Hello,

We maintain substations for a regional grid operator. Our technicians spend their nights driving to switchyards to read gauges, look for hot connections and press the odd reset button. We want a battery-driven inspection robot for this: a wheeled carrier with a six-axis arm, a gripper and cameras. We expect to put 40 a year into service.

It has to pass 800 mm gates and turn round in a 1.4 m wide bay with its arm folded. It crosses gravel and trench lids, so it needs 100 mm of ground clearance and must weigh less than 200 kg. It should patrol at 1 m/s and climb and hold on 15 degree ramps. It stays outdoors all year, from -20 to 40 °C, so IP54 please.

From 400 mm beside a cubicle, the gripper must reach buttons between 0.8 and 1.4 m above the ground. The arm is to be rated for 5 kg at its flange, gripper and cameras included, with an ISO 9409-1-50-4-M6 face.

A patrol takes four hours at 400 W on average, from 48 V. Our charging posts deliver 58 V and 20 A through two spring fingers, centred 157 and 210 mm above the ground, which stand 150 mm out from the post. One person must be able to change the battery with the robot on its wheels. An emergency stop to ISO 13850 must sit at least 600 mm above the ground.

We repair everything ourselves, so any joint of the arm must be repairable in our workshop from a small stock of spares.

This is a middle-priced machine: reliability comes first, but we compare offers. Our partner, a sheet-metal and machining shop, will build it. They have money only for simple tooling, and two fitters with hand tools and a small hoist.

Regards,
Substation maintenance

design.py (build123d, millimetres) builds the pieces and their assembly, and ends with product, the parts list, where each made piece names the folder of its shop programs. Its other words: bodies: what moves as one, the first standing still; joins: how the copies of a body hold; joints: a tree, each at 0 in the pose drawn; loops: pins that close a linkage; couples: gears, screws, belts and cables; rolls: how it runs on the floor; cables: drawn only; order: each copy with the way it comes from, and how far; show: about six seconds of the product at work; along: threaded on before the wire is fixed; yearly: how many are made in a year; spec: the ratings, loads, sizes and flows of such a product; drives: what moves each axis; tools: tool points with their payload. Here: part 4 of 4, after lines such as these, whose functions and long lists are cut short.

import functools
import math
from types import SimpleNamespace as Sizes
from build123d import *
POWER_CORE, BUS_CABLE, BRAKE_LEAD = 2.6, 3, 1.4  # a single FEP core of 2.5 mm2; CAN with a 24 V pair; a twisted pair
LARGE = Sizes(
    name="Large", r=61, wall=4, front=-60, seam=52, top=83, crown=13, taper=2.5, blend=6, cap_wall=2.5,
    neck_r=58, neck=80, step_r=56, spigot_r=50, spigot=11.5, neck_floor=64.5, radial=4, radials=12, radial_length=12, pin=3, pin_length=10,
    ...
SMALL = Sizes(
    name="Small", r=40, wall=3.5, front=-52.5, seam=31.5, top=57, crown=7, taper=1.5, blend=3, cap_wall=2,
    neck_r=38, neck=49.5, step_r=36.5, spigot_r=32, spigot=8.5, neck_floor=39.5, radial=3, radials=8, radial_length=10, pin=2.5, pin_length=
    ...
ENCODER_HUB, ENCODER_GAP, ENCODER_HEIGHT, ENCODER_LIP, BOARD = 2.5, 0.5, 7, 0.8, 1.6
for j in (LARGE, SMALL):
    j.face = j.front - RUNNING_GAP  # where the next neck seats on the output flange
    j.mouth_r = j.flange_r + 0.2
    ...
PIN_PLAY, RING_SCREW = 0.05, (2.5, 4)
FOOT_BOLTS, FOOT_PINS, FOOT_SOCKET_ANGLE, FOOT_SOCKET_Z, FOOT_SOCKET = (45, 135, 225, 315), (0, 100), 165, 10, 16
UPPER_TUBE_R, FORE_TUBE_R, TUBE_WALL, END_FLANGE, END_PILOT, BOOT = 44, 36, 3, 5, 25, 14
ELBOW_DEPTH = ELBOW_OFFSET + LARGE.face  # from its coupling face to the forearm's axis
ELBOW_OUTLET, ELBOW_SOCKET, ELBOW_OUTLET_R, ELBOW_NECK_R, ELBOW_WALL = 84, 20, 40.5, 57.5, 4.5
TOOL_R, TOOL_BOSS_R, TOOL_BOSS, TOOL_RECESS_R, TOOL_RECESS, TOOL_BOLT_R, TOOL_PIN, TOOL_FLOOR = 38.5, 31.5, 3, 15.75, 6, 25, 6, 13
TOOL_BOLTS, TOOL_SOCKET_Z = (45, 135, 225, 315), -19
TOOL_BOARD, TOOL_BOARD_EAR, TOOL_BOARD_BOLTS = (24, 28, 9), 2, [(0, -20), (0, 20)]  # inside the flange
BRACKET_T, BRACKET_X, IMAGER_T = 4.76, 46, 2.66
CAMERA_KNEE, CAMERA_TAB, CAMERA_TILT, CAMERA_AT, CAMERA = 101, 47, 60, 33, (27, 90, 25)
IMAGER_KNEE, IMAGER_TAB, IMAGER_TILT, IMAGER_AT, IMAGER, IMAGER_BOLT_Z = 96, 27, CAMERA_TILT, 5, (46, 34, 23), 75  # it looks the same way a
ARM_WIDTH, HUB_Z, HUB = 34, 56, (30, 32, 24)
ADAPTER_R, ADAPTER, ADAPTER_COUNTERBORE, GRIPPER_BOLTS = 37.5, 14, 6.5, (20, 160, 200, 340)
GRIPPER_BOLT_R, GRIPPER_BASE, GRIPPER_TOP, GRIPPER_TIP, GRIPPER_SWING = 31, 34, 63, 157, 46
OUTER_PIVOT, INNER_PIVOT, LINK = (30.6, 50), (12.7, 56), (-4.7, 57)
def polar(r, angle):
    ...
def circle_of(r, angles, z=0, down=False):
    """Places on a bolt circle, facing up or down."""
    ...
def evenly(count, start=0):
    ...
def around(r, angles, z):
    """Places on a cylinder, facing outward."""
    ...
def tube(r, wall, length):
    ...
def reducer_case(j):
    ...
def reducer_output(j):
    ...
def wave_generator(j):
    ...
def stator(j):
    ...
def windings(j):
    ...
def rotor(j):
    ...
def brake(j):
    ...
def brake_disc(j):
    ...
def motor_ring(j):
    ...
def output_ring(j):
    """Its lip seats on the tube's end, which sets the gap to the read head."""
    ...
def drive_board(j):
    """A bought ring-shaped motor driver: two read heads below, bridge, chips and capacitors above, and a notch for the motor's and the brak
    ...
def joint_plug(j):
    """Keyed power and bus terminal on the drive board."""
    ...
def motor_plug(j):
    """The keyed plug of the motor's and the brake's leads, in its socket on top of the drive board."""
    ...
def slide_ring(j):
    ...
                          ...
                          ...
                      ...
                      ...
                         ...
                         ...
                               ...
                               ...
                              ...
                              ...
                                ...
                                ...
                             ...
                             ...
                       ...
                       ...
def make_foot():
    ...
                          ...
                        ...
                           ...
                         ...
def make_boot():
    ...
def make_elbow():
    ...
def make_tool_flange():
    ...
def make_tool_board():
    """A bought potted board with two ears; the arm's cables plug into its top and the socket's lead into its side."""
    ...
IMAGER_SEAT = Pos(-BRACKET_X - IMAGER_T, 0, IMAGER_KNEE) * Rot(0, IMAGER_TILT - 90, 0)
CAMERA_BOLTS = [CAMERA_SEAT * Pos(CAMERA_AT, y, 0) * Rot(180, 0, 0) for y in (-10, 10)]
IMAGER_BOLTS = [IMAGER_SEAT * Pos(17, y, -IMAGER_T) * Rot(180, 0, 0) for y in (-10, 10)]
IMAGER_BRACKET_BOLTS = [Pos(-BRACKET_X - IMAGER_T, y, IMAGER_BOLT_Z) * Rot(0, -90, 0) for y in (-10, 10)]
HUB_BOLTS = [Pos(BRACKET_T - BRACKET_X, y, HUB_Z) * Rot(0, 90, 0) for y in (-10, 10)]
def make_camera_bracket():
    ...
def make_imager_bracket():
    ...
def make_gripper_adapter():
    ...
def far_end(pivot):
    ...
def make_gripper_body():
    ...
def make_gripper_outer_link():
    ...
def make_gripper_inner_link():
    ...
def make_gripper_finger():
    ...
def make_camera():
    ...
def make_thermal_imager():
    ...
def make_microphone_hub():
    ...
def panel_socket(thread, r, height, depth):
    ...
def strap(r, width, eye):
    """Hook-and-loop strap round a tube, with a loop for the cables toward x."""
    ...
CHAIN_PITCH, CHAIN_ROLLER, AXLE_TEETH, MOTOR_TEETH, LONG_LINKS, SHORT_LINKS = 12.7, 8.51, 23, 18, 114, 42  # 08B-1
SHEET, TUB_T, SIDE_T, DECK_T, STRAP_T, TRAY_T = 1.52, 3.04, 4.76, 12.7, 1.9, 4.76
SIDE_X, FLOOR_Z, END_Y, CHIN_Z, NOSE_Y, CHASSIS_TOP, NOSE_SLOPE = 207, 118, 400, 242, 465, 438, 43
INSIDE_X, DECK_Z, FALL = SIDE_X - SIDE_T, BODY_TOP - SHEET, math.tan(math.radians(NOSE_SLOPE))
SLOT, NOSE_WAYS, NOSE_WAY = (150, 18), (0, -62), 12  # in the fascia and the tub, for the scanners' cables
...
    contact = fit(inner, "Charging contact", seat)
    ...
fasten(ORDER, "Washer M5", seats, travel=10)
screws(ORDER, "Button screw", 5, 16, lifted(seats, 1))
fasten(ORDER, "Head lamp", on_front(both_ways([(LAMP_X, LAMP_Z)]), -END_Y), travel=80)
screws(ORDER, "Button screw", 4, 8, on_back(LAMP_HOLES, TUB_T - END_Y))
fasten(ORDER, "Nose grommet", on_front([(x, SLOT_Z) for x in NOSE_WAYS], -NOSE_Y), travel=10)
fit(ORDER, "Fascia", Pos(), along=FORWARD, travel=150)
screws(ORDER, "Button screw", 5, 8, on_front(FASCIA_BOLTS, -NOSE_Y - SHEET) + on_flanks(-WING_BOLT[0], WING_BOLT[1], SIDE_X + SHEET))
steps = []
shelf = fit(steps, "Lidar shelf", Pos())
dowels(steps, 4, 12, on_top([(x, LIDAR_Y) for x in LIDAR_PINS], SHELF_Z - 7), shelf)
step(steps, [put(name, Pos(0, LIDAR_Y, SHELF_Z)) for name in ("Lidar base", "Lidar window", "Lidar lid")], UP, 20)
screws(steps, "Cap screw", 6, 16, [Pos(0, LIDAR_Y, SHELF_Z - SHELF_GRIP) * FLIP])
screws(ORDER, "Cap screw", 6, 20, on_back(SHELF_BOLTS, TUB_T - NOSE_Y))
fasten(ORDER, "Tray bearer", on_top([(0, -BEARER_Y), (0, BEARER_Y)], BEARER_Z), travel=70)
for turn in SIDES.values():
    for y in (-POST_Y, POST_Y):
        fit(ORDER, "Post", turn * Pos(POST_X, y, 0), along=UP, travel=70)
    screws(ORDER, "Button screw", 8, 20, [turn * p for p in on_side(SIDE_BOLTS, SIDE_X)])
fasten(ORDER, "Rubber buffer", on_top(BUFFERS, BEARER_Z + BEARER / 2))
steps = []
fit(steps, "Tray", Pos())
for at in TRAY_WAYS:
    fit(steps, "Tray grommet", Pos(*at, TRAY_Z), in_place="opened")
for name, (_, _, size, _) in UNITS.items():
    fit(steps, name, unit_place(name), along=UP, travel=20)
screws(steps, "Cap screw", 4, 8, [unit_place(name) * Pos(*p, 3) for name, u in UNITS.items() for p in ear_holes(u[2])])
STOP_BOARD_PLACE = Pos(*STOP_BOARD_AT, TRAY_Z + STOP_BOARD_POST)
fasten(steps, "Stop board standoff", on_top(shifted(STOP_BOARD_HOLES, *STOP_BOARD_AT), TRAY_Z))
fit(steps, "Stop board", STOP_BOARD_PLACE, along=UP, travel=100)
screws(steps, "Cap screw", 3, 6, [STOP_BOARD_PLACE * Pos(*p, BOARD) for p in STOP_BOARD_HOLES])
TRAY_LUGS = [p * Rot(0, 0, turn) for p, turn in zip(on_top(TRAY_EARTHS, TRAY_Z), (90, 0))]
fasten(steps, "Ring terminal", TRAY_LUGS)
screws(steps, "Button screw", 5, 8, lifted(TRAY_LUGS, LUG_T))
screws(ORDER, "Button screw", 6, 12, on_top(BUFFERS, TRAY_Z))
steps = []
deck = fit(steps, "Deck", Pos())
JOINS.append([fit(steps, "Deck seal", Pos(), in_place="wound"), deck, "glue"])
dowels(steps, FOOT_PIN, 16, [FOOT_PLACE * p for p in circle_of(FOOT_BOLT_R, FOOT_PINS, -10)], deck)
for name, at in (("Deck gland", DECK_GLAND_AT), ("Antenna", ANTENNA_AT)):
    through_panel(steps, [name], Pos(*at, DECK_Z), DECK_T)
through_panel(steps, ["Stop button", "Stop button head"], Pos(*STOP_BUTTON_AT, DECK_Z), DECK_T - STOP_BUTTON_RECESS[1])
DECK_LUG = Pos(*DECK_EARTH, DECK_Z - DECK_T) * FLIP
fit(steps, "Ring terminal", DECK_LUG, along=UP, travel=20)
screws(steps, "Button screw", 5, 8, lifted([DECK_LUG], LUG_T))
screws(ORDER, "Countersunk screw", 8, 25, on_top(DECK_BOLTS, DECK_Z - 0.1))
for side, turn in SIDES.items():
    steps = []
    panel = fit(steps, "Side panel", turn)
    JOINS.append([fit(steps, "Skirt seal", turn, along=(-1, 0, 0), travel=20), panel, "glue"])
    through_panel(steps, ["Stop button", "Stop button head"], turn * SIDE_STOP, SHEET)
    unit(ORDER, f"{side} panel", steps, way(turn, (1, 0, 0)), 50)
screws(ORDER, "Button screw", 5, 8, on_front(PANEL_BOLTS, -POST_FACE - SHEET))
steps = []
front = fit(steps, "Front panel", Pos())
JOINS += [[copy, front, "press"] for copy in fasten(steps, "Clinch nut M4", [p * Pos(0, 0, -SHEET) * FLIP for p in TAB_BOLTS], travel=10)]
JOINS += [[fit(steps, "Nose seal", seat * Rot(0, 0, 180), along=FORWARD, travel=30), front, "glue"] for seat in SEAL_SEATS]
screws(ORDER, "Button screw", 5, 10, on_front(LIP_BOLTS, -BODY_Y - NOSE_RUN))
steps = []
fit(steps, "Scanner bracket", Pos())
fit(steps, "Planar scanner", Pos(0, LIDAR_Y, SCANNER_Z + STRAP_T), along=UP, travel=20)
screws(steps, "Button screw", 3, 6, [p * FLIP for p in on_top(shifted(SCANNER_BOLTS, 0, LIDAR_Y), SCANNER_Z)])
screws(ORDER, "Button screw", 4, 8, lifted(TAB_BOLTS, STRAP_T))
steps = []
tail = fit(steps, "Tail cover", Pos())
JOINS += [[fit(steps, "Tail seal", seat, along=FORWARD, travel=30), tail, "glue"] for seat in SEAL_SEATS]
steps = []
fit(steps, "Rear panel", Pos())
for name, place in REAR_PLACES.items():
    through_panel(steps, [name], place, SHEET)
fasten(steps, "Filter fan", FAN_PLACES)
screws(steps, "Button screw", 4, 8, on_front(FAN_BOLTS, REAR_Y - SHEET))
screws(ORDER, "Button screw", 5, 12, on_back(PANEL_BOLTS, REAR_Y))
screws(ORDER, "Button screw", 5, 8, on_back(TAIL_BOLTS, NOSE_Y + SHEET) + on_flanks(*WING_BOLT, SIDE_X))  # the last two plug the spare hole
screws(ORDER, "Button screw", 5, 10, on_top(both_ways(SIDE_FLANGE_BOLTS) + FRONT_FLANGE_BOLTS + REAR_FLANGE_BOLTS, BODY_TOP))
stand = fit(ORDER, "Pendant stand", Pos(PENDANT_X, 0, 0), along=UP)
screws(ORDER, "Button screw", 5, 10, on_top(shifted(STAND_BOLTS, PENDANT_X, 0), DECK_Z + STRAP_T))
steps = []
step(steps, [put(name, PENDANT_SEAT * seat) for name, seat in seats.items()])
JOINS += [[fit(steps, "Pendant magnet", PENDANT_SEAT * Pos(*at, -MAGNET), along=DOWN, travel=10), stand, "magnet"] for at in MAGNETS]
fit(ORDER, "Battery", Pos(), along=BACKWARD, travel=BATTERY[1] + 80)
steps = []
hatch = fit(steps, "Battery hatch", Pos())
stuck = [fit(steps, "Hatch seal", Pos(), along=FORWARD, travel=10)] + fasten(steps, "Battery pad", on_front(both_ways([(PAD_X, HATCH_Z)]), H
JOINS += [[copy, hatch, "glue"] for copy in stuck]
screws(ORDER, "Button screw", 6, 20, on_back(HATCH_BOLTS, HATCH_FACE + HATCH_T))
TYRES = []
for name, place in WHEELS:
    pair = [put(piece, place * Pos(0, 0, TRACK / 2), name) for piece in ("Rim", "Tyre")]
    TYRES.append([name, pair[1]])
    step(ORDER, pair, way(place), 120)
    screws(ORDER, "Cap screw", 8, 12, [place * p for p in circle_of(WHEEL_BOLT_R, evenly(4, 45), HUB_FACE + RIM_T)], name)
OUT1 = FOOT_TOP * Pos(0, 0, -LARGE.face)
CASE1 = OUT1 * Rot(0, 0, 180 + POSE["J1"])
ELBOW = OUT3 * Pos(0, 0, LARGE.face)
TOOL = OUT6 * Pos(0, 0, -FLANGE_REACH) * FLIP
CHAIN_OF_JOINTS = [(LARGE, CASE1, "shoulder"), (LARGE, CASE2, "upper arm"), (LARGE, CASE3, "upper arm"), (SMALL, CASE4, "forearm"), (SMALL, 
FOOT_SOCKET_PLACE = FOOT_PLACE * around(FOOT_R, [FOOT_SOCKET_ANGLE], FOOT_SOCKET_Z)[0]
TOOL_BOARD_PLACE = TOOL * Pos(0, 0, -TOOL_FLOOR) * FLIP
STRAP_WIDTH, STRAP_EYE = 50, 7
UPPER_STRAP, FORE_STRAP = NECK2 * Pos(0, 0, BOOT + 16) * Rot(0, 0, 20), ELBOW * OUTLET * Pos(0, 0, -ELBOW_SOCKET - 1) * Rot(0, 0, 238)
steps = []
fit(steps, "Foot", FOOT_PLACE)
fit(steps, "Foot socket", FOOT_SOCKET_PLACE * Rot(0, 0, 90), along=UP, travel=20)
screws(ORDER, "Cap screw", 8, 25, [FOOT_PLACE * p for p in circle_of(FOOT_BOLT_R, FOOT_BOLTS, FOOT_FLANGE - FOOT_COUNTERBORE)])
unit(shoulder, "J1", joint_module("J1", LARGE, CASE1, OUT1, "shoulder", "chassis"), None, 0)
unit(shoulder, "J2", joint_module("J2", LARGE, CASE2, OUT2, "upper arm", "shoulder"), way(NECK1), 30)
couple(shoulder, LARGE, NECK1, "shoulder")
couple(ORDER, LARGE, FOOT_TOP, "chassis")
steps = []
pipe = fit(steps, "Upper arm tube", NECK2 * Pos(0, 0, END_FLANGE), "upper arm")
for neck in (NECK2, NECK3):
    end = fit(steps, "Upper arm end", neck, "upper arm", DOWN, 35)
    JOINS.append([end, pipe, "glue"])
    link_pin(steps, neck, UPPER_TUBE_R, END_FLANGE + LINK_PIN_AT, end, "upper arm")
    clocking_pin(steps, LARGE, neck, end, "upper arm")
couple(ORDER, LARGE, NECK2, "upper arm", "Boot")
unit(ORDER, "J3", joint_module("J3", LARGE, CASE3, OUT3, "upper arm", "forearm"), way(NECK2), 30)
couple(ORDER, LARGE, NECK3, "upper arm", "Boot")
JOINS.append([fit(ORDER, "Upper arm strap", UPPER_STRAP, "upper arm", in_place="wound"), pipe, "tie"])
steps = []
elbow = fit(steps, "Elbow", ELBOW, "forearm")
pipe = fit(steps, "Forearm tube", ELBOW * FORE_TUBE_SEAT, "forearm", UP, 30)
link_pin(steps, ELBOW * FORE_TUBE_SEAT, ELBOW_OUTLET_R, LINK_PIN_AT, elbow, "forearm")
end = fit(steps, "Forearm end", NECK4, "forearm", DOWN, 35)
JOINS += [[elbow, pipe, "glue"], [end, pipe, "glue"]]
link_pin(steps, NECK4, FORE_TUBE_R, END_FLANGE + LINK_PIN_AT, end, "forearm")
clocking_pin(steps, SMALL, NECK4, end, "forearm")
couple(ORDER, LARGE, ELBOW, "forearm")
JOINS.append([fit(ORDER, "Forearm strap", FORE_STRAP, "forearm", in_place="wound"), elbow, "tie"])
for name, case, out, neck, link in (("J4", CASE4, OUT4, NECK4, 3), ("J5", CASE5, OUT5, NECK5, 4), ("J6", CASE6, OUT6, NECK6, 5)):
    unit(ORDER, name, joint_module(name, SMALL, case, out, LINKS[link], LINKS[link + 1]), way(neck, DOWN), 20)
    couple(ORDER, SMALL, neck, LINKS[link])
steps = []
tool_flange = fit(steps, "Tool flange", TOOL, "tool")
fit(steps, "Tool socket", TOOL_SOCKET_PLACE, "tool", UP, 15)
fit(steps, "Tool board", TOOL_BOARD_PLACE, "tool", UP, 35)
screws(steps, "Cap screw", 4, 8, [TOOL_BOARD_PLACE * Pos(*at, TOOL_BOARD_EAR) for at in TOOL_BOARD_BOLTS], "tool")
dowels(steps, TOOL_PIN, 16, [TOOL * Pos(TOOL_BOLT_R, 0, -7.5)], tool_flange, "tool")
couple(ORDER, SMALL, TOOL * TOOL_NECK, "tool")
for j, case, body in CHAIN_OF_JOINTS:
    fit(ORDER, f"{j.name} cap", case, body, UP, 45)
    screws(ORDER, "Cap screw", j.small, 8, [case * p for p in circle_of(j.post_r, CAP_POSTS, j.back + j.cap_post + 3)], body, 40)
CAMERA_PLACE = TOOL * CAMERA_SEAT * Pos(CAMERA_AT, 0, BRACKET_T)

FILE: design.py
IMAGER_PLACE = TOOL * IMAGER_SEAT * Pos(IMAGER_AT, 0, 0)
HUB_PLACE = TOOL * Pos(-BRACKET_X, 0, HUB_Z) * Rot(0, -90, 0)
GRIPPER_PLACE = TOOL * Pos(0, 0, BRACKET_T + ADAPTER)
steps = []
fit(steps, "Camera bracket", TOOL, "tool")
for name, place, seats in (("Camera", CAMERA_PLACE, CAMERA_BOLTS), ("Microphone hub", HUB_PLACE, HUB_BOLTS)):
    fit(steps, name, place, "tool", UP, 20)
    screws(steps, "Button screw", 3, 10, [TOOL * p for p in seats], "tool")
unit(ORDER, "cameras", steps, way(TOOL), 20)
adapter = put("Gripper adapter", TOOL * Pos(0, 0, BRACKET_T), "tool")
step(ORDER, [adapter], path=[way(TOOL, (0, 0, 30)), way(TOOL, (0, 90, 0))])
screws(ORDER, "Cap screw", 6, 20, [TOOL * p for p in circle_of(TOOL_BOLT_R, TOOL_BOLTS, BRACKET_T + ADAPTER - ADAPTER_COUNTERBORE)], "tool")
parts = [put("Gripper body", GRIPPER_PLACE, "tool")]
for side, turn in (("first", 0), ("second", 180)):
    place, outer, inner, finger = GRIPPER_PLACE * Rot(0, 0, turn), f"{side} outer link", f"{side} inner link", f"{side} finger"
    parts += [put("Gripper outer link", place, outer), put("Gripper inner link", place, inner), put("Gripper finger", place, finger)]
    hinge("grip" if turn == 0 else outer, "tool", outer, place * Pos(0, *OUTER_PIVOT), (-1, 0, 0), range=[0, GRIPPER_SWING])
    hinge(inner, "tool", inner, place * Pos(0, *INNER_PIVOT), (-1, 0, 0))
    hinge(finger, outer, finger, place * Pos(0, *far_end(OUTER_PIVOT)), (1, 0, 0))
    LOOPS.append({"between": [inner, finger], "at": point(place, (0, *far_end(INNER_PIVOT))), "axis": way(place, (1, 0, 0))})
step(ORDER, parts, path=[way(TOOL, (0, 0, 5)), way(TOOL, (0, 130, 0))])
screws(ORDER, "Cap screw", 4, 20, [GRIPPER_PLACE * p for p in circle_of(GRIPPER_BOLT_R, GRIPPER_BOLTS, 12)], "tool")
steps = []
fit(steps, "Imager bracket", TOOL, "tool")
fit(steps, "Thermal imager", IMAGER_PLACE, "tool", UP, 20)
screws(steps, "Button screw", 3, 8, [TOOL * p for p in IMAGER_BOLTS], "tool")
unit(ORDER, "imager", steps, way(TOOL), 90)
screws(ORDER, "Button screw", 3, 8, [TOOL * p for p in IMAGER_BRACKET_BOLTS], "tool")
COUPLES.append({"follows": "second outer link", "drive": "grip", "ratio": 1, "between": [parts[4], parts[1]], "unit": True})
DRIVES.append({"joint": "grip", "by": parts[:2], "rated": 5, "peak": 7, "speed": 60, "brake": False})  # its worm locks itself

# ---------------------------------------------------------------- wiring
LANE, UNDER_TRAY, OVER_BATTERY = 580, 366, 248  # heights at which the looms cross above and below the tray, and between battery and motor


def lay(d, stops, bend=3.3, finish="black rubber"):
    """A cable from corner to corner, each a (body, point) or a point of the chassis; bends have so many diameters' radius where there is room."""
    stops = [(s[0], Vector(*s[1])) if isinstance(s[0], str) else ("chassis", Vector(*s)) for s in stops]
    runs = [b - a for (_, a), (_, b) in zip(stops, stops[1:])]
    halves = [0, *(math.tan(math.radians(a.get_angle(b)) / 2) for a, b in zip(runs, runs[1:])), 0]
    rooms = [run.length / (a + b + 1e-6) for run, a, b in zip(runs, halves, halves[1:])]
    through = []
    for k, (body, at) in enumerate(stops):
        near = slice(max(k - 1, 0), k + 1)
        reach = halves[k] * min(bend * d, *rooms[near])
        for run, side in zip(runs[near], (-1, 1)):
            spot = at + run.normalized() * reach * side
            if not through or (spot - Vector(*through[-1][1])).length > 1:
                through.append([body, [round(v, 2) for v in spot], [round(v, 4) for v in run.normalized()]])
    CABLES.append({"d": d, "finish": finish, "through": through})


def on(body, place, *points):
    return [(body, point(place, p)) for p in points]


def rise(x, y, z, lane=LANE):
    return [(x, y, z), (x, y, lane)]


def plug(name, k, lane=LANE):
    """From a plug on top of a unit up to the looms."""
    if name == "Stop board":
        return rise(*point(STOP_BOARD_PLACE, (*STOP_PLUGS[k], BOARD)), lane)
    return rise(*point(unit_place(name), (plug_xs(name)[k], 0, UNITS[name][2][2] + PLUG)), lane)


def join_up(d, start, end, finish="black rubber"):
    lay(d, start + end[::-1], finish=finish)


def through_tray(side, slot, lane=LANE):
    return rise(*shifted([TRAY_WAYS[side]], *polar(9, 72 * slot))[0], UNDER_TRAY, lane)


def from_battery(name):
    x = BATTERY_PLUGS[name]
    return [(x, BATTERY_PINS[0].position.Y, HATCH_Z)] + rise(x, BATTERY_PINS[0].position.Y - 28, HATCH_Z, OVER_BATTERY) + rise(x, -60, OVER_BATTERY, UNDER_TRAY)


def from_lug(place, run=15):
    return [point(place, (x, 0, LUG_BARREL[0] / 2 + 0.1)) for x in (LUG_REACH, LUG_REACH + run)]


def behind(name, depth, shift=0, lane=LANE):
    """From the back of a fitting in the rear panel up to the looms."""
    x, z = REAR[name]
    return [(x + shift, REAR_Y + PANEL_SEAT - depth, z)] + rise(x + shift, REAR_Y - depth - 28, z, lane)

# Looms are drawn without their ties, and a cable's cores, lugs and plugs as one line
# Supply rails
#   48 V standing: battery, 80 A fuse, isolator, terminal block; 16 mm2. It feeds the contactors and, fused at 10 A, the converter.
#   48 V drives: through both contactors in series, 80 A peak. It feeds both wheel drivers (fused at 40 A each, 6 mm2) and the arm controller (25 A, 4 mm2).
#   48 V arm: the controller limits it to 25 A, and paces the joints so that they stay within it; all six at rated torque and speed take 1200 W.
#     The lead, the foot socket (30 A), the two FEP cores of 2.5 mm2 (32 A) and each board's terminals (30 A) bear more than the 25 A fuse.
#   24 V standing: converter, 15 A. It feeds the computer, the router, the arm controller's logic with the pendant, the brake release, and over the stop board's fuses
#     the safety relay, contactor coils, fans and lamps.
#   24 V gripper: from the stop board, over a fuse of its own and an output of the safety relay; its RS-485 pair passes over the board to the computer.
#   24 V tool socket: the tool board in the flange makes it from the arm's 48 V, fused at 1.5 A.
#   Charging: dock contacts and charge socket, 58 V 20 A, through the charge guard's diodes and fuse to the battery, and back by a 4 mm2 lead from the terminal block's minus rail;
#     the contacts are dead off the dock.
#   Earth: deck, tray and tub are bonded by leads, the panels and the arm by bare screw seats; a stainless braid drags on the ground.
# Each wheel motor and its brake take one cable from their driver, and the encoder a second; the drivers hang on the computer's CAN.
# Each arm joint's drive board takes 48 V, CAN and 24 V for logic and brake from the joint before, drives motor and brake by leads, and reads both encoder rings itself.
# The stop buttons on the deck, in the side panels and on the pendant lie in series in both channels of the safety relay. Any one drops both contactors and the gripper's supply, the brakes close,
# and computer and arm controller are told. The relay closes again only at the reset button, and only if the mirror contacts show that both contactors had opened.
# With the drives off, the wheels roll while the release button is held, and the pendant opens one arm brake at a time while its enabling switch is held.
# Lidar and scanner take 24 V over their Ethernet cables from the router. Camera, imager and microphone take two of the outer cables from the computer.
RED = "red rubber"
join_up(8, from_battery("plus") + through_tray(1, 1, 560), plug("Main fuse", 1, 560), RED)
join_up(8, plug("Main fuse", 0, 600), behind("Isolator", 40, 5, 600), RED)
join_up(8, behind("Isolator", 40, -5, 590), plug("Power terminal", 3, 590), RED)
join_up(8, from_battery("minus") + through_tray(0, 1, 540), plug("Power terminal", 0, 540))
join_up(8, plug("Power terminal", 2, 530), plug("First contactor", 0, 530), RED)
join_up(8, plug("First contactor", 1, 545), plug("Second contactor", 0, 545), RED)
join_up(8, plug("Second contactor", 1, 530), plug("Power terminal", 4, 530), RED)
join_up(8, plug("Power terminal", 5, 570), plug("Arm controller", 4, 570))
join_up(6, plug("Power terminal", 6, 552), plug("Converter", 2, 552))
join_up(5, plug("Converter", 0, 520), plug("Stop board", "supply", 520))
join_up(5, plug("Converter", 1, 530), plug("Computer", 8, 530))
join_up(5, plug("Converter", 5, 505), plug("Router", 4, 505))
join_up(5, plug("Computer", 7, 520), plug("Router", 0, 520))
join_up(5, plug("Computer", 6, 606), plug("Arm controller", 2, 606))
join_up(4, plug("Stop board", "status", 596), plug("Arm controller", 0, 596))
join_up(4, plug("Stop board", "first coil", 520), plug("First contactor", 2, 520))
join_up(4, plug("Stop board", "second coil", 510), plug("Second contactor", 2, 510))
join_up(4, plug("Stop board", "computer", 584), plug("Computer", 2, 584))
join_up(7, plug("Stop board", "relay", 578), plug("Safety relay", 1, 578))
join_up(5, rise(*STOP_BUTTON_AT, DECK_Z + PANEL_SEAT - 40, 556), plug("Safety relay", 3, 556))
for turn, shift in zip(SIDES.values(), (6, -6)):  # the side panels' stop buttons are looped in at the deck's
    back = [point(turn * SIDE_STOP, (0, 0, PANEL_SEAT - depth)) for depth in (40, 60)]
    join_up(4, back + [(*back[1][:2], 569)], rise(STOP_BUTTON_AT[0] + shift, STOP_BUTTON_AT[1] - 4, DECK_Z + PANEL_SEAT - 40, 569))
join_up(5, plug("Arm controller", 5, 564), plug("Safety relay", 2, 564))
join_up(4, behind("Reset button", 30, 0, 545), plug("Safety relay", 0, 545))
join_up(5, plug("Converter", 3, 600), plug("Arm controller", 6, 600))
join_up(4, plug("Converter", 4, 608), behind("Release button", 30, 0, 608))
join_up(4, from_lug(DECK_LUG), from_lug(TRAY_LUGS[1]), "green rubber")
join_up(4, from_lug(TRAY_LUGS[0], 30) + [(TRAY_EARTHS[0][0], END_Y, 300)], from_lug(TUB_LUG, 40), "green rubber")
lay(4, from_lug(DRAG_LUG, 30) + [(EARTH_BOLT[0], 520, 2.5), (EARTH_BOLT[0], 600, 2.5)], finish="stainless steel")
join_up(4, from_battery("data") + through_tray(1, 2, 574), plug("Computer", 5, 574))
join_up(6, from_battery("charge") + through_tray(0, 0, 538), plug("Charge guard", 0, 538))
join_up(4, plug("Charge guard", 4, 570), plug("Power terminal", 8, 570))
join_up(6, behind("Charge socket", 24, 0, 582), plug("Charge guard", 3, 582))
join_up(4, rise(*ANTENNA_AT, DECK_Z + PANEL_SEAT - DECK_T - 9, 590), plug("Router", 1, 590))
for side, (name, turn) in enumerate(SIDES.items()):
    driver, motor, s = f"{name.capitalize()} wheel driver", turn * MOTOR_AXIS, 2 * side - 1
    join_up(8, plug("Power terminal", (1, 7)[side], 562), plug(driver, 0, 562))
    join_up(4, plug(driver, 1, 566), plug("Computer", 3 + side, 566))
    join_up(4, plug(driver, 4, 604), behind("Release button", 30, 5 * s, 604))
    for d, k, (y, z) in zip((8, 5), (2, 3), MOTOR_PLUGS):
        out = point(motor, (0, y - 27, z))
        join_up(d, [point(motor, (0, y, z))] + rise(*out, UNDER_TRAY) + through_tray(side, k + 1, 550 + 8 * k), plug(driver, k, 550 + 8 * k))
    lamp = [(s * LAMP_X, -END_Y, LAMP_Z), (s * LAMP_X, 20 - END_Y, LAMP_Z), (s * LAMP_X, 20 - END_Y, 375)] + rise(s * LAMP_X, -305, 445, 548)
    join_up(4, lamp, plug("Stop board", f"{name} lamp", 548))
    join_up(3, [(s * FAN_X, REAR_Y - 26, FAN_Z), (s * FAN_X, REAR_Y - 60, FAN_Z), (s * FAN_X, REAR_Y - 100, 586)], plug("Stop board", f"{name} fan", 586))
    x = from_lug(DOCK_LUGS[side])[1][0]
    dock = from_lug(DOCK_LUGS[side]) + [(x, -END_Y - 14, sum(DOCK_Z) / 2)] + rise(x, 25 - END_Y, sum(DOCK_Z) / 2, 375) + rise(x, -305, 445, 500)
    join_up(4, dock, plug("Charge guard", 1 + side, 500), ("black rubber", RED)[side])
SCANNER_LEAD = [(-SCANNER / 2 - SCANNER_PLUG, LIDAR_Y, SCANNER_Z + 12), (NOSE_WAYS[1], LIDAR_Y, SCANNER_Z + 12), (NOSE_WAYS[1], LIDAR_Y, SLOT_Z)]
for k, x, start in zip((2, 3), NOSE_WAYS, ([(0, LIDAR_Y + LIDAR_R, SLOT_Z)], SCANNER_LEAD)):
    join_up(6, start + [(x, -NOSE_Y, SLOT_Z), (x, -430, SLOT_Z)] + rise(x, -308, 412, 510 + 10 * k), plug("Router", k, 510 + 10 * k))

# The arm's lead lies coiled on the deck and hangs in a loop behind the body; the pendant's lies inside the coil
COIL = [(-195, -103, 641), (-232, 30, 648), (-234, 130, 604), (-236, 190, 668), (-105, 115, 640), (-100, -75, 640), (-180, -70, 660), (-214, 110, 716), (-208, 240, 646), (-205, 345, 644), (-190, 420, 580), (-185, 560, 485)]
x, z = REAR["Arm gland"]
join_up(10, [point(FOOT_SOCKET_PLACE, (0, 0, 45))] + COIL + [(x, 400, z)] + rise(x, 262, z, 590), plug("Arm controller", 1, 590))
x, z = REAR["Pendant gland"]
PENDANT_COIL = [(-172, 100, 690), (-168, -40, 650), (-122, -45, 672), (-125, 90, 655), (110, 120, 638), (110, 350, 638)]
join_up(7, [point(PENDANT_SEAT, (-100, y, 16)) for y in (-PENDANT[1], -PENDANT[1] - 22)] + PENDANT_COIL + [(x, 420, z), (x, REAR_Y + 10, z), (x, REAR_Y - 10, z), (x, 262, z)], plug("Arm controller", 3, z))


def bundled(stops, offset):
    """The corners of one cable beside a bundle's middle line, without twist; a stop's third item spreads the bundle there."""
    points = [Vector(*stop[1]) for stop in stops]
    ways, corners = [(b - a).normalized() for a, b in zip(points, points[1:])], []
    for stop, at, a, b in zip(stops, points, ways[:1] + ways, ways + ways[-1:]):
        mitre = offset - a * (offset.dot(a + b) / a.dot(a + b))
        offset = mitre - b * mitre.dot(b)
        corners.append((stop[0], tuple(at + mitre * (stop[2] if stop[2:] else 1))))
    return corners


# Three cables run outside the arm, from the gland in the deck through both straps to the wrist. Each span has a loop of slack for the whole range of its joints:
# the shoulder has 770 mm, the elbow 530 and the wrist 690
SHOULDER_LOOP = [("chassis", (-135, -190, 645)), ("chassis", (-205, -215, 645)), ("chassis", (-195, -310, 645)), ("chassis", (-115, -320, 645)), ("shoulder", (-85, -320, 715), 2), ("shoulder", (-95, -270, 770), 2), ("upper arm", (-55, -150, 850))]
ELBOW_LOOP = [("upper arm", (20, 80, 975), 2), ("upper arm", (90, 155, 1025), 4), ("forearm", (55, 85, 1060), 3), ("forearm", (-15, -25, 1055))]
WRIST_LOOP = [("forearm", (-90, -150, 1230)), ("forearm", (-270, -420, 1250)), ("wrist 2", (-305, -400, 1300))]
UPPER_EYE, FORE_EYE = UPPER_STRAP * Pos(UPPER_TUBE_R + STRAP_EYE, 0), FORE_STRAP * Pos(ELBOW_OUTLET_R + STRAP_EYE, 0)
x, y = DECK_GLAND_AT
BUNDLE = [("chassis", at) for at in ((x, y, DECK_Z - 30), (x, y, 680), (x, y - 40, 680))] + SHOULDER_LOOP + on("upper arm", UPPER_EYE, (0, 0, -11), (0, 0, 3), (0, 0, STRAP_WIDTH + 30))
BUNDLE += ELBOW_LOOP + on("forearm", FORE_EYE, (0, 0, -13), (0, 0, 10), (0, 0, STRAP_WIDTH + 30)) + WRIST_LOOP
HUB_PLUGS = [HUB_PLACE * Pos(x, y, HUB[0] + 9) for x, y in ((-3, -6), (3, 6))]
ENDS = [(on("tool", HUB_PLUGS[0], (0, 0, 0), (0, 0, 25)) + [("tool", (-280, -300, 1350))], "Computer", 0), (on("tool", HUB_PLUGS[1], (0, 0, 0), (0, 0, 42)) + [("tool", (-290, -285, 1320))], "Computer", 1),
        (on("tool", GRIPPER_PLACE * around(ADAPTER_R, [220], 8)[0], (0, 0, 0), (0, 0, 25)) + [("tool", (-265, -305, 1360))], "Stop board", "gripper")]
for k, (end, name, socket) in enumerate(ENDS):
    (u, v), lane = polar(BUNDLE_R, 120 * k), 560 + 8 * k
    lay(OUTER_CABLE, plug(name, socket, lane) + [(x + u, y + v, lane)] + bundled(BUNDLE, Vector(u, v))[1:] + end[::-1], 12)
near, far = (Vector(*at) for _, at in WRIST_LOOP[:2])
lay(WRAP[0], on("forearm", Location(Plane(near + (far - near) * 0.7, z_dir=far - near)), (0, 0, 0), (0, 0, WRAP[1])))
for place, start, turn in ((CAMERA_PLACE, (0, CAMERA[1] / 2, 8), 1), (IMAGER_PLACE, (-10, -IMAGER[1] / 2, 10), -1)):
    ends = on("tool", place, start, (start[0], start[1] + 14 * turn, start[2])), on("tool", HUB_PLACE, (0, turn * HUB[1] / 2, 14), (0, turn * (HUB[1] / 2 + 14), 14))
    round_gripper = on("tool", TOOL, (48, 52, 42), (-40, 52, 42)) if turn > 0 else []
    lay(3, ends[0] + round_gripper + ends[1][::-1])

# Inside the arm two power cores and a bus cable pass side by side through each hollow shaft and from drive board to drive board
ARM_CORES = [(POWER_CORE, 2.85, "red rubber"), (BUS_CABLE, 0, "violet rubber"), (POWER_CORE, -2.85, "blue rubber")]


def in_bore(y):
    """In a hollow shaft the row of three closes up to a triangle."""
    return (0.9, math.copysign(1.35, y)) if y else (-1.6, 0)


def via_bore(number, y):
    """From a joint's plug into its hollow shaft."""
    j, case, body = CHAIN_OF_JOINTS[number - 1]
    return on(body, case, (23 * j.board_r / LARGE.board_r, y, j.plug_z), (*in_bore(y), j.plug_z))


def via_neck(number, y):
    """From a joint's plug past its motor into its neck."""
    j, case, body = CHAIN_OF_JOINTS[number - 1]
    return on(body, case, (35 * j.board_r / LARGE.board_r, y, j.plug_z), (j.way_r, y, j.plug_z), (j.way_r, y, 0))


def past_output(number, y, body, beyond=0):
    j, case, _ = CHAIN_OF_JOINTS[number - 1]
    return on(body, case, (*in_bore(y), j.face - j.spigot - beyond))


for d, y, colour in ARM_CORES:
    lay(d, on("chassis", FOOT_SOCKET_PLACE, (0, y, -12)) + on("chassis", FOOT_PLACE * OUT1.inverse() * CASE1, (*in_bore(y), FOOT_SOCKET_Z)) + past_output(1, y, "chassis") + via_bore(1, y)[::-1], finish=colour)
    lay(d, via_neck(1, y) + past_output(2, y, "shoulder") + via_bore(2, y)[::-1], finish=colour)
    lay(d, via_neck(2, y) + via_neck(3, -y)[::-1], finish=colour)
    bend = on("forearm", ELBOW, (0, y, -35), (50, y, -ELBOW_DEPTH))
    lay(d, via_bore(3, y) + past_output(3, y, "forearm") + bend + via_neck(4, y)[::-1], finish=colour)
    for number, body in ((4, "wrist 1"), (5, "wrist 2")):
        lay(d, via_bore(number, y) + past_output(number, y, body, -15) + via_neck(number + 1, y)[::-1], finish=colour)
    lay(d, via_bore(6, y) + past_output(6, y, "tool", -15) + on("tool", TOOL_BOARD_PLACE, (0, y, TOOL_BOARD[2] + 4)), finish=colour)
lay(3, on("tool", TOOL, (TOOL_BOARD[0] / 2, 0, TOOL_SOCKET_Z), (TOOL_R - 6, 0, TOOL_SOCKET_Z)))
# The stator's flying leads are drawn through the casing's hole as it is glued in; with the brake's they rise through the board's notch to their plug
for j, case, body in CHAIN_OF_JOINTS:
    for d, r, y, z in ((j.motor_lead, j.lead_r, 0, j.stack_z + j.stack + j.winding), (BRAKE_LEAD, j.brake_r - 0.8, 0.6 * j.lead, j.back + j.brake)):
        lay(d, on(body, case, (-r, y, z), (-r, y, j.plug_z), (-j.motor_plug, y, j.plug_z)))


def copies(name, piece):
    return [place * piece for place in PLACES[name]]


if __name__ == "__main__":
    assembly = Compound(children=[
        *copies("Tub", make_tub()),  # Tub
        *copies("Clinch nut M5", clinch_nut(5)),  # Clinch nut M5
        *copies("Clinch nut M6", clinch_nut(6)),  # Clinch nut M6
        *copies("Side plate", make_side_plate()),  # Side plate
        *copies("Motor spacer", make_motor_spacer()),  # Motor spacer
        *copies("Slide strip", make_slide_strip()),  # Slide strip
        *copies("Axle housing", make_axle_housing()),  # Axle housing
        *copies("Bearing 6205 inner ring", bearing_ring("6205", True)),  # Bearing 6205 inner ring
        *copies("Bearing 6205 outer ring", bearing_ring("6205", False)),  # Bearing 6205 outer ring
        *copies("Outer sleeve", make_outer_sleeve()),  # Outer sleeve
        *copies("Inner sleeve", make_inner_sleeve()),  # Inner sleeve
        *copies("Circlip", make_circlip()),  # Circlip
        *copies("Shaft seal", make_shaft_seal()),  # Shaft seal
        *copies("Axle", make_axle()),  # Axle
        *copies("Hub key", parallel_key("Hub key", AXLE_R)),  # Hub key
        *copies("Sprocket key", parallel_key("Sprocket key", AXLE_R)),  # Sprocket key
        *copies("Nut ring", make_nut_ring()),  # Nut ring
        *copies("Hub", make_hub()),  # Hub
        *copies("Axle washer", tube(18.5, 8, 3)),  # Axle washer
        *copies("Axle nut", nut(AXLE_NUT, 30, 18, 6)),  # Axle nut
        *copies("Axle sprocket", sprocket(AXLE_TEETH, AXLE_R, AXLE_HUB_R, 8)),  # Axle sprocket
        *copies("Wheel motor", make_gear_motor()),  # Wheel motor
        *copies("Wheel motor shaft", make_gear_motor_shaft()),  # Wheel motor shaft
        *copies("Motor plate", make_motor_plate()),  # Motor plate
        *copies("Motor key", parallel_key("Motor key", MOTOR_SHAFT_R)),  # Motor key
        *copies("Motor sprocket", sprocket(MOTOR_TEETH, MOTOR_SHAFT_R, MOTOR_HUB_R, 6)),  # Motor sprocket
        *copies("Washer M8", tube(8, 3.8, 1.6)),  # Washer M8
        *copies("Long chain", chain(LONG_CHAIN)),  # Long chain
        *copies("Short chain", chain(SHORT_CHAIN)),  # Short chain
        *copies("Chain shoe", make_chain_shoe()),  # Chain shoe
        *copies("Washer M6", tube(6, 2.8, 1.6)),  # Washer M6
        *copies("Lock nut M6", nut(6, 10, 5.2, 1.8)),  # Lock nut M6
        *copies("Dock grommet", grommet(TRAY_WAY, TUB_T, 3, 3)),  # Dock grommet
        *copies("Contact block", make_contact_block()),  # Contact block
        *copies("Dock seal", make_dock_seal()),  # Dock seal
        *copies("Charging contact", make_charging_contact()),  # Charging contact
        *copies("Contact stud", dowel(5, 20)),  # Contact stud
        *copies("Contact spacer", tube(CONTACT_SPACER_R, CONTACT_SPACER_R - 2.65, DOCK_WALL)),  # Contact spacer
        *copies("Ring terminal", make_ring_terminal()),  # Ring terminal
        *copies("Lock nut M5", nut(5, 8, 4.7, 1.5)),  # Lock nut M5
        *copies("Washer M5", tube(5, 2.35, 1)),  # Washer M5
        *copies("Head lamp", make_head_lamp()),  # Head lamp
        *copies("Nose grommet", grommet(NOSE_WAY, TUB_T, 2, 0.7)),  # Nose grommet
        *copies("Fascia", make_fascia()),  # Fascia
        *copies("Lidar shelf", make_lidar_shelf()),  # Lidar shelf
        *copies("Lidar base", make_lidar_base()),  # Lidar base
        *copies("Lidar window", make_lidar_window()),  # Lidar window
        *copies("Lidar lid", make_lidar_lid()),  # Lidar lid
        *copies("Battery hatch", make_battery_hatch()),  # Battery hatch
        *copies("Battery stud", dowel(6, 16)),  # Battery stud
        *copies("Battery", make_battery()),  # Battery
        *copies("Battery strap", make_battery_strap()),  # Battery strap
        *copies("Battery pad", make_battery_pad()),  # Battery pad
        *copies("Hatch seal", make_hatch_seal()),  # Hatch seal
        *copies("Battery runner", make_battery_runner()),  # Battery runner
        *copies("Battery stop", make_battery_stop()),  # Battery stop
        *copies("Battery socket", make_battery_socket()),  # Battery socket
        *copies("Battery contact", dowel(BATTERY_PIN[0], BATTERY_PIN_LENGTH)),  # Battery contact
        *copies("Tow eye", make_tow_eye()),  # Tow eye
        *copies("Lock nut M8", nut(8, 13, 6.8, 2.4)),  # Lock nut M8
        *copies("Tray bearer", make_tray_bearer()),  # Tray bearer
        *copies("Post", make_post()),  # Post
        *copies("Rubber buffer", make_rubber_buffer()),  # Rubber buffer
        *copies("Tray", make_tray()),  # Tray
        *copies("Tray grommet", grommet(TRAY_WAY, TRAY_T, 3, 3)),  # Tray grommet
        *copies("Arm controller", tray_unit("Arm controller", 14)),  # Arm controller
        *copies("Computer", tray_unit("Computer", 14)),  # Computer
        *copies("Router", tray_unit("Router")),  # Router
        *copies("Left wheel driver", tray_unit("Left wheel driver")),  # Left wheel driver
        *copies("Right wheel driver", tray_unit("Right wheel driver")),  # Right wheel driver
        *copies("Converter", tray_unit("Converter", 6)),  # Converter
        *copies("First contactor", tray_unit("First contactor")),  # First contactor
        *copies("Second contactor", tray_unit("Second contactor")),  # Second contactor
        *copies("Main fuse", tray_unit("Main fuse")),  # Main fuse
        *copies("Power terminal", tray_unit("Power terminal")),  # Power terminal
        *copies("Charge guard", tray_unit("Charge guard")),  # Charge guard
        *copies("Safety relay", tray_unit("Safety relay")),  # Safety relay
        *copies("Stop board standoff", standoff(3, STOP_BOARD_POST, 4.5)),  # Stop board standoff
        *copies("Stop board", make_stop_board()),  # Stop board
        *copies("Deck", make_deck()),  # Deck
        *copies("Deck seal", make_deck_seal()),  # Deck seal
        *copies("Panel gasket", tube(14, 3, PANEL_GASKET)),  # Panel gasket
        *copies("Deck gland", gland([polar(BUNDLE_R, a) for a in evenly(3)], OUTER_CABLE)),  # Deck gland
        *copies("Panel nut", nut(22, 27, 5)),  # Panel nut
        *copies("Antenna", make_antenna()),  # Antenna
        *copies("Side panel", make_side_panel()),  # Side panel
        *copies("Skirt seal", make_skirt_seal()),  # Skirt seal
        *copies("Front panel", make_front_panel()),  # Front panel
        *copies("Nose seal", make_nose_seal()),  # Nose seal
        *copies("Clinch nut M4", clinch_nut(4)),  # Clinch nut M4
        *copies("Scanner bracket", make_scanner_bracket()),  # Scanner bracket
        *copies("Planar scanner", make_planar_scanner()),  # Planar scanner
        *copies("Rear panel", make_rear_panel()),  # Rear panel
        *copies("Stop button", make_stop_button_body()),  # Stop button
        *copies("Stop button head", make_stop_button_head()),  # Stop button head
        *copies("Reset button", make_push_button()),  # Reset button
        *copies("Release button", make_push_button()),  # Release button
        *copies("Isolator", make_isolator()),  # Isolator
        *copies("Charge socket", make_charge_socket()),  # Charge socket
        *copies("Arm gland", gland([(0, 0)], 10)),  # Arm gland
        *copies("Pendant gland", gland([(0, 0)], 7)),  # Pendant gland
        *copies("Filter fan", make_filter_fan()),  # Filter fan
        *copies("Tail cover", make_tail_cover()),  # Tail cover
        *copies("Tail seal", make_tail_seal()),  # Tail seal
        *copies("Pendant stand", make_pendant_stand()),  # Pendant stand
        *copies("Pendant case", make_pendant_case()),  # Pendant case
        *copies("Pendant bezel", make_pendant_bezel()),  # Pendant bezel
        *copies("Pendant stop", make_pendant_stop()),  # Pendant stop
        *copies("Enabling switch", make_enabling_switch()),  # Enabling switch
        *copies("Pendant magnet", make_pendant_magnet()),  # Pendant magnet
        *copies("Rim", make_rim()),  # Rim

        *copies("Tyre", make_tyre()),  # Tyre
        *copies("Foot", make_foot()),  # Foot
        *copies("Foot socket", panel_socket(FOOT_SOCKET, 9.5, 45, 12)),  # Foot socket
        *copies("Large reducer housing", reducer_case(LARGE)),  # Large reducer housing
        *copies("Large reducer output", reducer_output(LARGE)),  # Large reducer output
        *copies("Large wave generator", wave_generator(LARGE)),  # Large wave generator
        *copies("Large motor shaft", make_large_motor_shaft()),  # Large motor shaft
        *copies("Bearing 6704 inner ring", bearing_ring("6704", True)),  # Bearing 6704 inner ring
        *copies("Bearing 6704 outer ring", bearing_ring("6704", False)),  # Bearing 6704 outer ring
        *copies("Large rotor", rotor(LARGE)),  # Large rotor
        *copies("Large motor casing", make_large_motor_casing()),  # Large motor casing
        *copies("Bearing 6805 inner ring", bearing_ring("6805", True)),  # Bearing 6805 inner ring
        *copies("Bearing 6805 outer ring", bearing_ring("6805", False)),  # Bearing 6805 outer ring
        *copies("Large stator", stator(LARGE)),  # Large stator
        *copies("Large windings", windings(LARGE)),  # Large windings
        *copies("Large brake", brake(LARGE)),  # Large brake
        *copies("Large brake disc", brake_disc(LARGE)),  # Large brake disc
        *copies("Large motor encoder ring", motor_ring(LARGE)),  # Large motor encoder ring
        *copies("Large board standoff", standoff(LARGE.small, LARGE.board_post, LARGE.stud)),  # Large board standoff
        *copies("Large cap standoff", standoff(LARGE.small, LARGE.cap_post, LARGE.stud)),  # Large cap standoff
        *copies("Large housing", make_large_housing()),  # Large housing
        *copies("Large output flange", make_large_output_flange()),  # Large output flange
        *copies("Large cable tube", make_large_cable_tube()),  # Large cable tube
        *copies("Large O-ring", o_ring(LARGE)),  # Large O-ring
        *copies("Large slide ring", slide_ring(LARGE)),  # Large slide ring
        *copies("Large output encoder ring", output_ring(LARGE)),  # Large output encoder ring
        *copies("Large drive board", drive_board(LARGE)),  # Large drive board
        *copies("Large drive plug", joint_plug(LARGE)),  # Large drive plug
        *copies("Large motor plug", motor_plug(LARGE)),  # Large motor plug
        *copies("Large gasket", make_large_gasket()),  # Large gasket
        *copies("Large cap", make_large_cap()),  # Large cap
        *copies("Large band", make_large_band()),  # Large band
        *copies("Upper arm tube", make_upper_arm_tube()),  # Upper arm tube
        *copies("Upper arm end", make_upper_arm_end()),  # Upper arm end
        *copies("Boot", make_boot()),  # Boot
        *copies("Upper arm strap", strap(UPPER_TUBE_R, STRAP_WIDTH, STRAP_EYE)),  # Upper arm strap
        *copies("Elbow", make_elbow()),  # Elbow
        *copies("Forearm tube", make_forearm_tube()),  # Forearm tube
        *copies("Forearm end", make_forearm_end()),  # Forearm end
        *copies("Forearm strap", strap(ELBOW_OUTLET_R, STRAP_WIDTH, STRAP_EYE)),  # Forearm strap
        *copies("Small reducer housing", reducer_case(SMALL)),  # Small reducer housing
        *copies("Small reducer output", reducer_output(SMALL)),  # Small reducer output
        *copies("Small wave generator", wave_generator(SMALL)),  # Small wave generator
        *copies("Small motor shaft", make_small_motor_shaft()),  # Small motor shaft
        *copies("Bearing 6700 inner ring", bearing_ring("6700", True)),  # Bearing 6700 inner ring
        *copies("Bearing 6700 outer ring", bearing_ring("6700", False)),  # Bearing 6700 outer ring
        *copies("Small rotor", rotor(SMALL)),  # Small rotor
        *copies("Small motor casing", make_small_motor_casing()),  # Small motor casing
        *copies("Bearing 6802 inner ring", bearing_ring("6802", True)),  # Bearing 6802 inner ring
        *copies("Bearing 6802 outer ring", bearing_ring("6802", False)),  # Bearing 6802 outer ring
        *copies("Small stator", stator(SMALL)),  # Small stator
        *copies("Small windings", windings(SMALL)),  # Small windings
        *copies("Small brake", brake(SMALL)),  # Small brake
        *copies("Small brake disc", brake_disc(SMALL)),  # Small brake disc
        *copies("Small motor encoder ring", motor_ring(SMALL)),  # Small motor encoder ring
        *copies("Small board standoff", standoff(SMALL.small, SMALL.board_post, SMALL.stud)),  # Small board standoff
        *copies("Small cap standoff", standoff(SMALL.small, SMALL.cap_post, SMALL.stud)),  # Small cap standoff
        *copies("Small housing", make_small_housing()),  # Small housing
        *copies("Small output flange", make_small_output_flange()),  # Small output flange
        *copies("Small cable tube", make_small_cable_tube()),  # Small cable tube
        *copies("Small O-ring", o_ring(SMALL)),  # Small O-ring
        *copies("Small slide ring", slide_ring(SMALL)),  # Small slide ring
        *copies("Small output encoder ring", output_ring(SMALL)),  # Small output encoder ring
        *copies("Small drive board", drive_board(SMALL)),  # Small drive board
        *copies("Small drive plug", joint_plug(SMALL)),  # Small drive plug
        *copies("Small motor plug", motor_plug(SMALL)),  # Small motor plug
        *copies("Small gasket", make_small_gasket()),  # Small gasket
        *copies("Small cap", make_small_cap()),  # Small cap
        *copies("Small band", make_small_band()),  # Small band
        *copies("Tool flange", make_tool_flange()),  # Tool flange
        *copies("Tool socket", panel_socket(8, 5.5, 6, 6)),  # Tool socket
        *copies("Tool board", make_tool_board()),  # Tool board
        *copies("Camera bracket", make_camera_bracket()),  # Camera bracket
        *copies("Camera", make_camera()),  # Camera
        *copies("Microphone hub", make_microphone_hub()),  # Microphone hub
        *copies("Gripper adapter", make_gripper_adapter()),  # Gripper adapter
        *copies("Gripper body", make_gripper_body()),  # Gripper body
        *copies("Gripper outer link", make_gripper_outer_link()),  # Gripper outer link
        *copies("Gripper inner link", make_gripper_inner_link()),  # Gripper inner link
        *copies("Gripper finger", make_gripper_finger()),  # Gripper finger
        *copies("Imager bracket", make_imager_bracket()),  # Imager bracket
        *copies("Thermal imager", make_thermal_imager()),  # Thermal imager
        *copies("Button screw M3x10, nylon patch", button_screw(3, 10)),  # Button screw M3x10, nylon patch
        *copies("Button screw M3x6, nylon patch", button_screw(3, 6)),  # Button screw M3x6, nylon patch
        *copies("Button screw M3x8, nylon patch", button_screw(3, 8)),  # Button screw M3x8, nylon patch
        *copies("Button screw M4x8, nylon patch", button_screw(4, 8)),  # Button screw M4x8, nylon patch
        *copies("Button screw M5x10, nylon patch", button_screw(5, 10)),  # Button screw M5x10, nylon patch
        *copies("Button screw M5x12, nylon patch", button_screw(5, 12)),  # Button screw M5x12, nylon patch
        *copies("Button screw M5x16, nylon patch", button_screw(5, 16)),  # Button screw M5x16, nylon patch
        *copies("Button screw M5x8, nylon patch", button_screw(5, 8)),  # Button screw M5x8, nylon patch
        *copies("Button screw M6x12, nylon patch", button_screw(6, 12)),  # Button screw M6x12, nylon patch
        *copies("Button screw M6x20, nylon patch", button_screw(6, 20)),  # Button screw M6x20, nylon patch
        *copies("Button screw M6x40, nylon patch", button_screw(6, 40)),  # Button screw M6x40, nylon patch
        *copies("Button screw M8x20, nylon patch", button_screw(8, 20)),  # Button screw M8x20, nylon patch
        *copies("Cap screw M2.5x16, nylon patch", cap_screw(2.5, 16)),  # Cap screw M2.5x16, nylon patch
        *copies("Cap screw M2.5x20, nylon patch", cap_screw(2.5, 20)),  # Cap screw M2.5x20, nylon patch
        *copies("Cap screw M2.5x6, nylon patch", cap_screw(2.5, 6)),  # Cap screw M2.5x6, nylon patch
        *copies("Cap screw M2.5x8, nylon patch", cap_screw(2.5, 8)),  # Cap screw M2.5x8, nylon patch
        *copies("Cap screw M3x16, nylon patch", cap_screw(3, 16)),  # Cap screw M3x16, nylon patch
        *copies("Cap screw M3x20, nylon patch", cap_screw(3, 20)),  # Cap screw M3x20, nylon patch
        *copies("Cap screw M3x30, nylon patch", cap_screw(3, 30)),  # Cap screw M3x30, nylon patch
        *copies("Cap screw M3x6, nylon patch", cap_screw(3, 6)),  # Cap screw M3x6, nylon patch
        *copies("Cap screw M3x8, nylon patch", cap_screw(3, 8)),  # Cap screw M3x8, nylon patch
        *copies("Cap screw M4x10, nylon patch", cap_screw(4, 10)),  # Cap screw M4x10, nylon patch
        *copies("Cap screw M4x20, nylon patch", cap_screw(4, 20)),  # Cap screw M4x20, nylon patch
        *copies("Cap screw M4x8, nylon patch", cap_screw(4, 8)),  # Cap screw M4x8, nylon patch
        *copies("Cap screw M6x16, nylon patch", cap_screw(6, 16)),  # Cap screw M6x16, nylon patch
        *copies("Cap screw M6x20, nylon patch", cap_screw(6, 20)),  # Cap screw M6x20, nylon patch
        *copies("Cap screw M8x12, nylon patch", cap_screw(8, 12)),  # Cap screw M8x12, nylon patch
        *copies("Cap screw M8x20, nylon patch", cap_screw(8, 20)),  # Cap screw M8x20, nylon patch
        *copies("Cap screw M8x25, nylon patch", cap_screw(8, 25)),  # Cap screw M8x25, nylon patch
        *copies("Countersunk screw M3x10, nylon patch", sunk_screw(3, 10)),  # Countersunk screw M3x10, nylon patch
        *copies("Countersunk screw M4x12, nylon patch", sunk_screw(4, 12)),  # Countersunk screw M4x12, nylon patch
        *copies("Countersunk screw M8x25, nylon patch", sunk_screw(8, 25)),  # Countersunk screw M8x25, nylon patch
        *copies("Dowel pin 2.5x8", dowel(2.5, 8)),  # Dowel pin 2.5x8
        *copies("Dowel pin 3x10", dowel(3, 10)),  # Dowel pin 3x10
        *copies("Dowel pin 4x12", dowel(4, 12)),  # Dowel pin 4x12
        *copies("Dowel pin 6x16", dowel(6, 16)),  # Dowel pin 6x16
        *copies("Set screw M2.5x4, nylon patch", set_screw(*RING_SCREW)),  # Set screw M2.5x4, nylon patch
        *copies("Set screw M6x10, nylon patch", set_screw(6, 10)),  # Set screw M6x10, nylon patch
    ])

product = {
    "name": "Substation inspection robot with six-axis arm",
    "yearly": 40,
    "pieces": PIECES,
    "bodies": BODIES,
    "joins": JOINS,
    "joints": JOINTS,
    "loops": LOOPS,
    "couples": COUPLES,
    "drives": DRIVES,
    "tools": [{"on": tool_flange, "at": point(TOOL), "payload_kg": 5}],
    "rolls": {"along": list(FORWARD), "wheels": TYRES},
    "cables": CABLES,
    "order": ORDER,
    "show": [{"move": {"roll": 600}, "seconds": 1.5},
             {"move": {"J1": 70, "J2": -30, "J3": 25, "J4": 5}, "seconds": 1.5},
             {"move": {"J5": -80, "J6": 90, "grip": GRIPPER_SWING}, "seconds": 1},
             {"move": {"J2": -50, "J3": 20, "J4": -25, "grip": 0}, "seconds": 1},
             {"move": {"J1": 0, "J2": 0, "J3": 0, "J4": 0, "J5": 0, "J6": 0}, "seconds": 1.5}],
    # The body's sheets lap downward and are sealed with foam along deck, skirts, nose, tail and hatch; two small holes drain the floor
    "spec": {"grams": 160000, "size": [720, None, None], "volts": 48, "watts": 400, "run_hours": 4, "ip": 54, "use": "vehicle, outdoor"},
}
